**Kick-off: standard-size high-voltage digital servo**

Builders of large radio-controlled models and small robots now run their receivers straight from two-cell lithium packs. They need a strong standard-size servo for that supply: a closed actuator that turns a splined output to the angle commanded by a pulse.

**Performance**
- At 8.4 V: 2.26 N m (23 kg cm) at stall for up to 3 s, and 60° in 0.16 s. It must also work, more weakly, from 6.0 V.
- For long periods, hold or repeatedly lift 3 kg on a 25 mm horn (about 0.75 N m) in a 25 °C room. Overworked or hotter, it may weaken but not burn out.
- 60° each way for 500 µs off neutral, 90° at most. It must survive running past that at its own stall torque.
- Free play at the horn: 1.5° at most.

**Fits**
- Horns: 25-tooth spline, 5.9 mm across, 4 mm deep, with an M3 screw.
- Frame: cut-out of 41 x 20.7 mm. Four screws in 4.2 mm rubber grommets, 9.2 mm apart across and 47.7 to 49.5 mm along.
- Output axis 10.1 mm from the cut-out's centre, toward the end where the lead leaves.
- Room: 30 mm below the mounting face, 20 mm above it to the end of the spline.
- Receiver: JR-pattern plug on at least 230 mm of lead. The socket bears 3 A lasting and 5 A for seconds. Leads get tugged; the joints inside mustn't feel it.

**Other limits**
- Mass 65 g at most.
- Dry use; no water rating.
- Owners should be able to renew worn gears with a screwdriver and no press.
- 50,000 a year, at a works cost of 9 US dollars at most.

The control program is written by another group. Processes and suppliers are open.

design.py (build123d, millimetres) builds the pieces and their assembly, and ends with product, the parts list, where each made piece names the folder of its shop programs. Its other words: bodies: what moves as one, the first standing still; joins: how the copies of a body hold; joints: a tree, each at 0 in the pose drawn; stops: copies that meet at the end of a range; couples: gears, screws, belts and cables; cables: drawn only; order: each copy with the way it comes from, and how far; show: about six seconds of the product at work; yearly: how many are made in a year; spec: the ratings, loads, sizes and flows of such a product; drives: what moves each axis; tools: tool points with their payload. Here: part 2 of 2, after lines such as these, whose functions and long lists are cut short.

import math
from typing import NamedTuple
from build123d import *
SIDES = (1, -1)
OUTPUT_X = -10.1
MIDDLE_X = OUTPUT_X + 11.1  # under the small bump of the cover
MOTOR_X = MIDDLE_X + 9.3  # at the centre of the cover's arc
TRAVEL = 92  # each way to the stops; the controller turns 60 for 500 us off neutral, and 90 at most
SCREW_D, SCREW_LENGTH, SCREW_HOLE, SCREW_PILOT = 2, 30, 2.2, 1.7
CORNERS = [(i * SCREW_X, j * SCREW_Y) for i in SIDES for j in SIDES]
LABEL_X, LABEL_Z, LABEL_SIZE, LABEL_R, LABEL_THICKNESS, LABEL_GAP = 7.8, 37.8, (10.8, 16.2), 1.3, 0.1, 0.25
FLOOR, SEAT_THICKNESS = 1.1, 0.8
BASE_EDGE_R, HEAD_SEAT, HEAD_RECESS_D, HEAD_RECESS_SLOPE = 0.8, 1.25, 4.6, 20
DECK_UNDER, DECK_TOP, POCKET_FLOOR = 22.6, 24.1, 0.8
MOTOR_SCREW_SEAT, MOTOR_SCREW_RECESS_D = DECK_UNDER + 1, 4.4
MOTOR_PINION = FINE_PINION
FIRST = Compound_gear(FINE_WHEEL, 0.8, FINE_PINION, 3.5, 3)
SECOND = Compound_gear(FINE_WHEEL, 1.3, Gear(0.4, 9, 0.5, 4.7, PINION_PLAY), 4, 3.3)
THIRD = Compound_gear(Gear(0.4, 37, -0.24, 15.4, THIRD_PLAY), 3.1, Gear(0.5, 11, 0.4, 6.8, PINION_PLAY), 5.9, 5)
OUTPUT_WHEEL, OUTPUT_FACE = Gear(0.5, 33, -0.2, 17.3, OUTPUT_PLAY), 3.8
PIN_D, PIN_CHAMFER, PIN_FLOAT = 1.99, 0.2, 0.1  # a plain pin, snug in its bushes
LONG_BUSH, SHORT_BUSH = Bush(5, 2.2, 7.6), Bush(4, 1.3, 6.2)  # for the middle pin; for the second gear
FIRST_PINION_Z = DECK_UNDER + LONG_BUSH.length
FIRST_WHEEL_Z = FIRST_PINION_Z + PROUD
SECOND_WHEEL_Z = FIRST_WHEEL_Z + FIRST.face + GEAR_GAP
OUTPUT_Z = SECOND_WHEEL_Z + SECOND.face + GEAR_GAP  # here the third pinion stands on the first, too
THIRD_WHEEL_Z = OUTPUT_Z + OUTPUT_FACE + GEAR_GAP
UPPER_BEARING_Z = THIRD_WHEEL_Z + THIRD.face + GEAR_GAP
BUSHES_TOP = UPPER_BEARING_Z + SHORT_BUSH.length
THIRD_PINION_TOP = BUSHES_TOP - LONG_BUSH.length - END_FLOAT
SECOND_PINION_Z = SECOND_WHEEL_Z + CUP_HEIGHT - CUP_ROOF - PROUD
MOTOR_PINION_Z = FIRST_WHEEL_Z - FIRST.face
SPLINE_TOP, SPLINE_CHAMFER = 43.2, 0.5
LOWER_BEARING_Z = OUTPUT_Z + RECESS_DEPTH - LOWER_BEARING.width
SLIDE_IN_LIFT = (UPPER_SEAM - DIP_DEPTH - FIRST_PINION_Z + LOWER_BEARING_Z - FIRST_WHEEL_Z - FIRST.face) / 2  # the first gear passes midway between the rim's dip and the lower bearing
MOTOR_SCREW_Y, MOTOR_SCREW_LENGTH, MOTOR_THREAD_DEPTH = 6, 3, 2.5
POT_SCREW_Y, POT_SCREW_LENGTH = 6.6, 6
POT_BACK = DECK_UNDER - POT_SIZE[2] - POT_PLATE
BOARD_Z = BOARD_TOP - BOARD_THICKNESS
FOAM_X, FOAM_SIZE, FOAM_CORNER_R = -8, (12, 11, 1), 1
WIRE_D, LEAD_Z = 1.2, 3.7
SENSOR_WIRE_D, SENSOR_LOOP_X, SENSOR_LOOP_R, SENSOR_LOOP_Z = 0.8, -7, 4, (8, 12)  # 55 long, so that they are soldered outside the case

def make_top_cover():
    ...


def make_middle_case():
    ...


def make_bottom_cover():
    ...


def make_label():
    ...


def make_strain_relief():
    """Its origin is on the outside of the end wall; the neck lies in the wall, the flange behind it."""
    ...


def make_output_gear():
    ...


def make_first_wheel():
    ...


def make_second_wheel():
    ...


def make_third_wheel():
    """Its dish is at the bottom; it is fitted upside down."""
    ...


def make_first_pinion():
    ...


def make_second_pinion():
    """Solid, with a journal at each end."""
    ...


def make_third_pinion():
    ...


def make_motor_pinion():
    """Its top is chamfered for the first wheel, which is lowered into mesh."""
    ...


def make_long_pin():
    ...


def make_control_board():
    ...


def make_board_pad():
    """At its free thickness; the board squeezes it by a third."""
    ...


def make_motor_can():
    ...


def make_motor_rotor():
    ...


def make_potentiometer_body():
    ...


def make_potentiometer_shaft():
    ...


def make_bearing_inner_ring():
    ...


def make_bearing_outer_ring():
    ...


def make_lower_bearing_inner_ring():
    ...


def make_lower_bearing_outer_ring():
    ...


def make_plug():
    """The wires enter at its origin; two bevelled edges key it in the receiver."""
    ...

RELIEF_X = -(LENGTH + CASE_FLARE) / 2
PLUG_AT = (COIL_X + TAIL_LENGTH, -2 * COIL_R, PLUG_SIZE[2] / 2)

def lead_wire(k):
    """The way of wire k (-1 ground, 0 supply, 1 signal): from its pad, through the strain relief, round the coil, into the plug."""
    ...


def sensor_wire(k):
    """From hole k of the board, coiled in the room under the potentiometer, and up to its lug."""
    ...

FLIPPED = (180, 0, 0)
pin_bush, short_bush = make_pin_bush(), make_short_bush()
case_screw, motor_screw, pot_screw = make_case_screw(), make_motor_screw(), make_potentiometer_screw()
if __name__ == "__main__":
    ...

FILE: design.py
    assembly = Compound(children=[
        Location((0, 0, 0)) * make_middle_case(),  # Middle case-1
        Location((0, 0, 0)) * make_top_cover(),  # Top cover-1
        Location((0, 0, 0)) * make_bottom_cover(),  # Bottom cover-1
        Location((LABEL_X, 0, LABEL_Z)) * make_label(),  # Label-1
        *[Location((x, y, HEAD_SEAT), FLIPPED) * case_screw for x, y in CORNERS],  # Case screw
        Location((OUTPUT_X, 0, OUTPUT_Z)) * make_output_gear(),  # Output gear-1
        Location((OUTPUT_X, 0, UPPER_BEARING_Z)) * make_bearing_inner_ring(),  # Bearing inner ring-1
        Location((OUTPUT_X, 0, UPPER_BEARING_Z)) * make_bearing_outer_ring(),  # Bearing outer ring-1
        Location((OUTPUT_X, 0, LOWER_BEARING_Z)) * make_lower_bearing_inner_ring(),  # Lower bearing inner ring-1
        Location((OUTPUT_X, 0, LOWER_BEARING_Z)) * make_lower_bearing_outer_ring(),  # Lower bearing outer ring-1
        Location((MIDDLE_X, 0, FIRST_WHEEL_Z)) * make_first_wheel(),  # First wheel-1
        Location((MIDDLE_X, 0, FIRST_PINION_Z)) * make_first_pinion(),  # First pinion-1
        Location((MOTOR_X, 0, SECOND_WHEEL_Z)) * make_second_wheel(),  # Second wheel-1
        Location((MOTOR_X, 0, SECOND_PINION_Z)) * make_second_pinion(),  # Second pinion-1
        Location((MIDDLE_X, 0, THIRD_WHEEL_Z + THIRD.face), FLIPPED) * make_third_wheel(),  # Third wheel-1
        Location((MIDDLE_X, 0, THIRD_PINION_TOP), FLIPPED) * make_third_pinion(),  # Third pinion-1
        Location((MIDDLE_X, 0, DECK_UNDER + PIN_FLOAT)) * make_long_pin(),  # Long pin-1
        Location((MIDDLE_X, 0, DECK_UNDER)) * pin_bush,  # Pin bush-1
        Location((MIDDLE_X, 0, BUSHES_TOP), FLIPPED) * pin_bush,  # Pin bush-2
        Location((MOTOR_X, 0, SECOND_PINION_Z - SHORT_BUSH.length)) * short_bush,  # Short bush-1
        Location((MOTOR_X, 0, BUSHES_TOP), FLIPPED) * short_bush,  # Short bush-2
        Location((MOTOR_X, 0, DECK_UNDER)) * make_motor_can(),  # Motor can-1
        Location((MOTOR_X, 0, DECK_UNDER)) * make_motor_rotor(),  # Motor rotor-1
        Location((MOTOR_X, 0, MOTOR_PINION_Z)) * make_motor_pinion(),  # Motor pinion-1
        *[Location((MOTOR_X, side * MOTOR_SCREW_Y, MOTOR_SCREW_SEAT)) * motor_screw for side in SIDES],  # Motor screw
        Location((OUTPUT_X, 0, DECK_UNDER)) * make_potentiometer_body(),  # Potentiometer body-1
        Location((OUTPUT_X, 0, DECK_UNDER)) * make_potentiometer_shaft(),  # Potentiometer shaft-1
        *[Location((OUTPUT_X, side * POT_SCREW_Y, POT_BACK), FLIPPED) * pot_screw for side in SIDES],  # Potentiometer screw
        Location((0, 0, BOARD_Z)) * make_control_board(),  # Control board-1
        Location((FOAM_X, 0, FLOOR)) * make_board_pad(),  # Board pad-1
        Location((RELIEF_X, 0, LEAD_Z)) * make_strain_relief(),  # Strain relief-1
        Location(PLUG_AT) * make_plug(),  # Plug-1
    ])

UP, DOWN = [0, 0, 1], [0, 0, -1]
CASE = {"material": "PA6-GF30", "finish": "#24272c plastic"}
WHEEL = {"material": "aluminium 7075-T6", "finish": "#56534c anodised aluminium"}
PINION = {"material": "case-hardening steel 16MnCr5", "finish": "steel"}
BRASS = {"material": "brass C360", "finish": "brass"}
STEEL = {"material": "steel", "finish": "steel"}
MOTOR = "brushed iron-core DC motor 17 x 20, knurled 2 mm shaft, 8.4 V, 21100 rpm, stall 14 mN m at 4 A"
POTENTIOMETER = "servo potentiometer 5k linear, 220 degrees between its own stops, slit flatted shaft"
MR106, MR126 = "ball bearing MR106 6x10x2.5", "ball bearing MR126 6x12x3"


def screw_for_plastics(length, thread, grams):
    return {"bought": f"thread-forming screw for plastics {SCREW_D}x{length}, low pan head, cross recess", "material": "steel", "finish": "blackened steel", "grams": grams,
            "threads": [{"male": True, "d": SCREW_D, "pitch": -0.6, "from": [0, 0, thread - length], "to": [0, 0, -length]}]}


product = {
    "name": "Standard-size high-voltage digital servo",
    "yearly": 50000,
    "pieces": {
        "Top cover": {"folder": "top_cover", **CASE},
        "Middle case": {"folder": "middle_case", **CASE},
        "Bottom cover": {"folder": "bottom_cover", **CASE},
        "Label": {"folder": "label", "material": "PET", "finish": "#f5401a plastic"},
        "Strain relief": {"folder": "strain_relief", "material": "rubber NBR", "finish": "black rubber"},
        "Output gear": {"folder": "output_gear", "material": "case-hardening steel 16MnCr5", "finish": "nickel"},
        "First wheel": {"folder": "first_wheel", **WHEEL},
        "Second wheel": {"folder": "second_wheel", **WHEEL},
        "Third wheel": {"folder": "third_wheel", **WHEEL},
        "First pinion": {"folder": "first_pinion", **PINION},
        "Second pinion": {"folder": "second_pinion", **PINION},
        "Third pinion": {"folder": "third_pinion", **PINION},
        "Motor pinion": {"folder": "motor_pinion", **BRASS},
        "Long pin": {"folder": "long_pin", "material": "bearing steel 100Cr6", "finish": "steel"},
        "Pin bush": {"folder": "pin_bush", **BRASS},
        "Short bush": {"folder": "short_bush", **BRASS},
        "Control board": {"folder": "control_board", "material": "FR4", "finish": "green"},
        "Board pad": {"folder": "board_pad", "material": "foam", "finish": "black foam"},  # self-adhesive, as the label is
        "Motor can": {"bought": MOTOR, "material": "steel", "finish": "zinc steel", "grams": 13.5, "threads": [
            {"male": False, "d": SCREW_D, "pitch": 0.4, "from": [0, side * MOTOR_SCREW_Y, 0], "to": [0, side * MOTOR_SCREW_Y, -MOTOR_THREAD_DEPTH]} for side in SIDES]},
        "Motor rotor": {"bought": MOTOR, "material": "steel", "finish": "steel", "grams": 6},
        "Potentiometer body": {"bought": POTENTIOMETER, "material": "PBT-GF30", "finish": "black plastic", "grams": 1.1},
        "Potentiometer shaft": {"bought": POTENTIOMETER, "material": "acetal (POM)", "finish": "black plastic", "grams": 0.2},
        "Bearing inner ring": {"bought": MR106, **STEEL, "grams": 0.2},
        "Bearing outer ring": {"bought": MR106, **STEEL, "grams": 0.4},
        "Lower bearing inner ring": {"bought": MR126, **STEEL, "grams": 0.4},
        "Lower bearing outer ring": {"bought": MR126, **STEEL, "grams": 0.85},
        "Case screw": screw_for_plastics(SCREW_LENGTH, 10, 0.7),
        "Motor screw": {"bought": f"ISO7045 M{SCREW_D}x{MOTOR_SCREW_LENGTH}"},  # bought with a locking patch
        "Potentiometer screw": screw_for_plastics(POT_SCREW_LENGTH, POT_SCREW_LENGTH, 0.2),
        "Plug": {"bought": "JR servo supply and signal plug, 3 sockets at 2.54, 8.4 V DC, 3 A lasting and 5 A for seconds, with its 265 mm lead of 22 AWG", "material": "PA6", "finish": "black plastic", "grams": 0.6},
    },
    "bodies": {
        "case": ["Middle case-1"],
        "output": ["Output gear-1", "Lower bearing outer ring-1", "Bearing inner ring-1", "Potentiometer shaft-1"],
        "third gear": ["Third wheel-1", "Third pinion-1"],
        "second gear": ["Second wheel-1", "Second pinion-1"],
        "first gear": ["First wheel-1", "First pinion-1"],
        "rotor": ["Motor rotor-1", "Motor pinion-1"],
    },
    "joins": [
        ["First pinion-1", "First wheel-1", "press"],
        ["Second pinion-1", "Second wheel-1", "press"],
        ["Third pinion-1", "Third wheel-1", "press"],
        ["Motor rotor-1", "Motor pinion-1", "press"],
        ["Lower bearing inner ring-1", "Middle case-1", "press"],
        ["Bearing outer ring-1", "Top cover-1", "press"],
        ["Pin bush-1", "Middle case-1", "press"],
        ["Short bush-1", "Middle case-1", "press"],
        ["Pin bush-2", "Top cover-1", "press"],
        ["Short bush-2", "Top cover-1", "press"],
        ["Control board-1", "Motor can-1", "solder"],
        ["Board pad-1", "Bottom cover-1", "glue"],
        ["Label-1", "Top cover-1", "glue"],
    ],
    "joints": [
        {"name": "output", "type": "hinge", "on": "case", "moves": "output", "at": [OUTPUT_X, 0, UPPER_BEARING_Z], "axis": UP, "range": [-TRAVEL, TRAVEL]},
        {"name": "third gear", "type": "hinge", "on": "case", "moves": "third gear", "at": [MIDDLE_X, 0, THIRD_WHEEL_Z], "axis": UP},
        {"name": "second gear", "type": "hinge", "on": "case", "moves": "second gear", "at": [MOTOR_X, 0, THIRD_WHEEL_Z], "axis": UP},
        {"name": "first gear", "type": "hinge", "on": "case", "moves": "first gear", "at": [MIDDLE_X, 0, SECOND_WHEEL_Z], "axis": UP},
        {"name": "rotor", "type": "hinge", "on": "case", "moves": "rotor", "at": [MOTOR_X, 0, DECK_UNDER], "axis": UP},
    ],
    "stops": [{"joint": "output", "at": side * TRAVEL, "between": ["Output gear-1", "Top cover-1"]} for side in SIDES],
    "couples": [
        {"follows": "third gear", "drive": "output", "ratio": -OUTPUT_WHEEL.teeth / THIRD.pinion.teeth, "between": ["Third pinion-1", "Output gear-1"]},
        {"follows": "second gear", "drive": "third gear", "ratio": -THIRD.wheel.teeth / SECOND.pinion.teeth, "between": ["Second pinion-1", "Third wheel-1"]},
        {"follows": "first gear", "drive": "second gear", "ratio": -SECOND.wheel.teeth / FIRST.pinion.teeth, "between": ["First pinion-1", "Second wheel-1"]},
        {"follows": "rotor", "drive": "first gear", "ratio": -FIRST.wheel.teeth / MOTOR_PINION.teeth, "between": ["Motor pinion-1", "First wheel-1"]},
    ],
    # At 6.0 V: 2.75 A, 9.6 mN m x 265 x 0.75 = 1.9 N m, and 0.18 s for 60 degrees. At 8.4 V the controller holds the current to 3.25 A
    # by the shunt R8: 2.26 N m, 23 W, for 3 s at most; 0.13 s for 60 degrees running free, 0.16 from rest.
    # The rated torque is held, or raised and lowered in turn: holding takes 0.81 A without any help from friction, a cycle 0.85 A (rms).
    # That is 2 W in the hot winding, and at 43 K/W through the closed plastic case 111 C in a room of 25; it bears 130.
    # Harder work, or a hotter room, is cut back by the thermistor beside the motor: from 75 C the current falls, and at 90 C it is off.
    # The controller's program isn't part of this design.
    "drives": [{"joint": "output", "by": ["Motor can-1", "Motor rotor-1"], "rated": 0.75, "peak": 2.26, "speed": 375, "brake": False}],
    # 3 kg at 25 mm is the lasting torque. The horns come loose and none is fitted, so the load stands on the spline's end
    "tools": [{"on": "Output gear-1", "at": [OUTPUT_X, 0, SPLINE_TOP], "payload_kg": 3}],
    # Motor rail: 6.0 to 8.4 V from the receiver by the red and brown wires, 3.25 A at its limit. It feeds the H-bridge (Q1, Q2, Q5, Q6, 12 A), whose
    #   outputs are the two holes that the motor's tabs are soldered into, and whose return runs through the shunt R8.
    # Logic rail: 3.3 V, 10 mA from the regulator U2, for the controller U1, the potentiometer and the thermistor.
    # Potentiometer: three wires from the holes RV1. Its wiper and the thermistor R10 each go to an analogue input.
    # Shunt: a track from each of its pads, to the differential input of the controller's own amplifier.
    # Command: the orange wire, to the controller's capture input. There is no brake and no stop input: cutting the supply stops it.
    "cables": [
        *({"d": WIRE_D, "finish": finish, "through": lead_wire(k)} for k, finish in ((-1, "#5a3028 plastic"), (0, "#e0202a plastic"), (1, "#ff9a1e plastic"))),
        *({"d": SENSOR_WIRE_D, "finish": finish, "through": sensor_wire(k)} for k, finish in enumerate(("red plastic", "white plastic", "black plastic"))),
    ],
    "order": [
        {"put": ["Middle case-1"]},
        {"put": ["Pin bush-1", "Short bush-1"], "from": UP, "travel": 10},
        # From below. The sensor's wires and the lead are soldered on the bench; the wires are long enough for the board to wait beside the case
        {"put": ["Potentiometer body-1", "Potentiometer shaft-1"], "from": DOWN, "travel": 34},
        {"put": ["Potentiometer screw-1", "Potentiometer screw-2"], "from": DOWN, "travel": 24},
        {"group": "electrics", "steps": [
            {"put": ["Motor can-1", "Motor rotor-1"]},
            {"put": ["Motor pinion-1"], "from": UP, "travel": 5},
            {"put": ["Control board-1"], "from": DOWN, "travel": 6},
            {"put": ["Strain relief-1"], "from": [-1, 0, 0], "travel": 8},
            {"put": ["Plug-1"], "from": UP, "travel": 10}]},
        {"put": ["@electrics"], "from": DOWN, "travel": 28},
        {"group": "bottom", "steps": [{"put": ["Bottom cover-1"]}, {"put": ["Board pad-1"], "from": UP, "travel": 8}]},
        {"put": ["@bottom"], "from": DOWN, "travel": 8},
        # From above: the case now stands upright until the top cover holds all that is loose
        {"put": ["Motor screw-1", "Motor screw-2"], "from": UP, "travel": 12},
        {"group": "first gear", "steps": [{"put": ["First wheel-1"]}, {"put": ["First pinion-1"], "from": UP, "travel": 5}]},
        {"put": ["@first gear"], "path": [[0, 0, SLIDE_IN_LIFT], [0, 22, 0]]},
        {"put": ["Long pin-1"], "from": UP, "travel": 16},
        {"put": ["Lower bearing inner ring-1", "Lower bearing outer ring-1"], "from": UP, "travel": 12},  # pressed by its inner ring
        {"group": "second gear", "steps": [{"put": ["Second wheel-1"]}, {"put": ["Second pinion-1"], "from": UP, "travel": 5}]},
        {"put": ["@second gear"], "from": UP, "travel": 14},
        {"put": ["Output gear-1"], "from": UP, "travel": 12},  # its lug toward the lead, the potentiometer at mid-travel
        {"group": "third gear", "steps": [{"put": ["Third wheel-1"]}, {"put": ["Third pinion-1"], "from": DOWN, "travel": 6}]},
        {"put": ["@third gear"], "from": UP, "travel": 18},
        {"group": "top", "steps": [
            {"put": ["Top cover-1"]},
            {"put": ["Pin bush-2", "Short bush-2"], "from": DOWN, "travel": 14},
            {"put": ["Bearing inner ring-1", "Bearing outer ring-1"], "from": DOWN, "travel": 14}]},  # pressed by its outer ring
        {"put": ["@top"], "from": UP, "travel": 20},
        {"put": ["Label-1"], "from": UP, "travel": 8},
        {"put": [f"Case screw-{n}" for n in range(1, 5)], "from": DOWN, "travel": 34},
    ],
    "show": [
        {"move": {"output": 60}, "seconds": 0.8},
        {"move": {"output": -60}, "seconds": 1.2},
        {"move": {"output": 90}, "seconds": 1.4},
        {"move": {"output": -90}, "seconds": 1.6},
        {"move": {"output": 0}, "seconds": 1},
    ],
    "spec": {"size": [None, None, SPLINE_TOP], "grams": 55.6, "volts": 8.4, "watts": 23,
             "loads": [{"joint": "output", "newton_metres": 2.26}]},
}
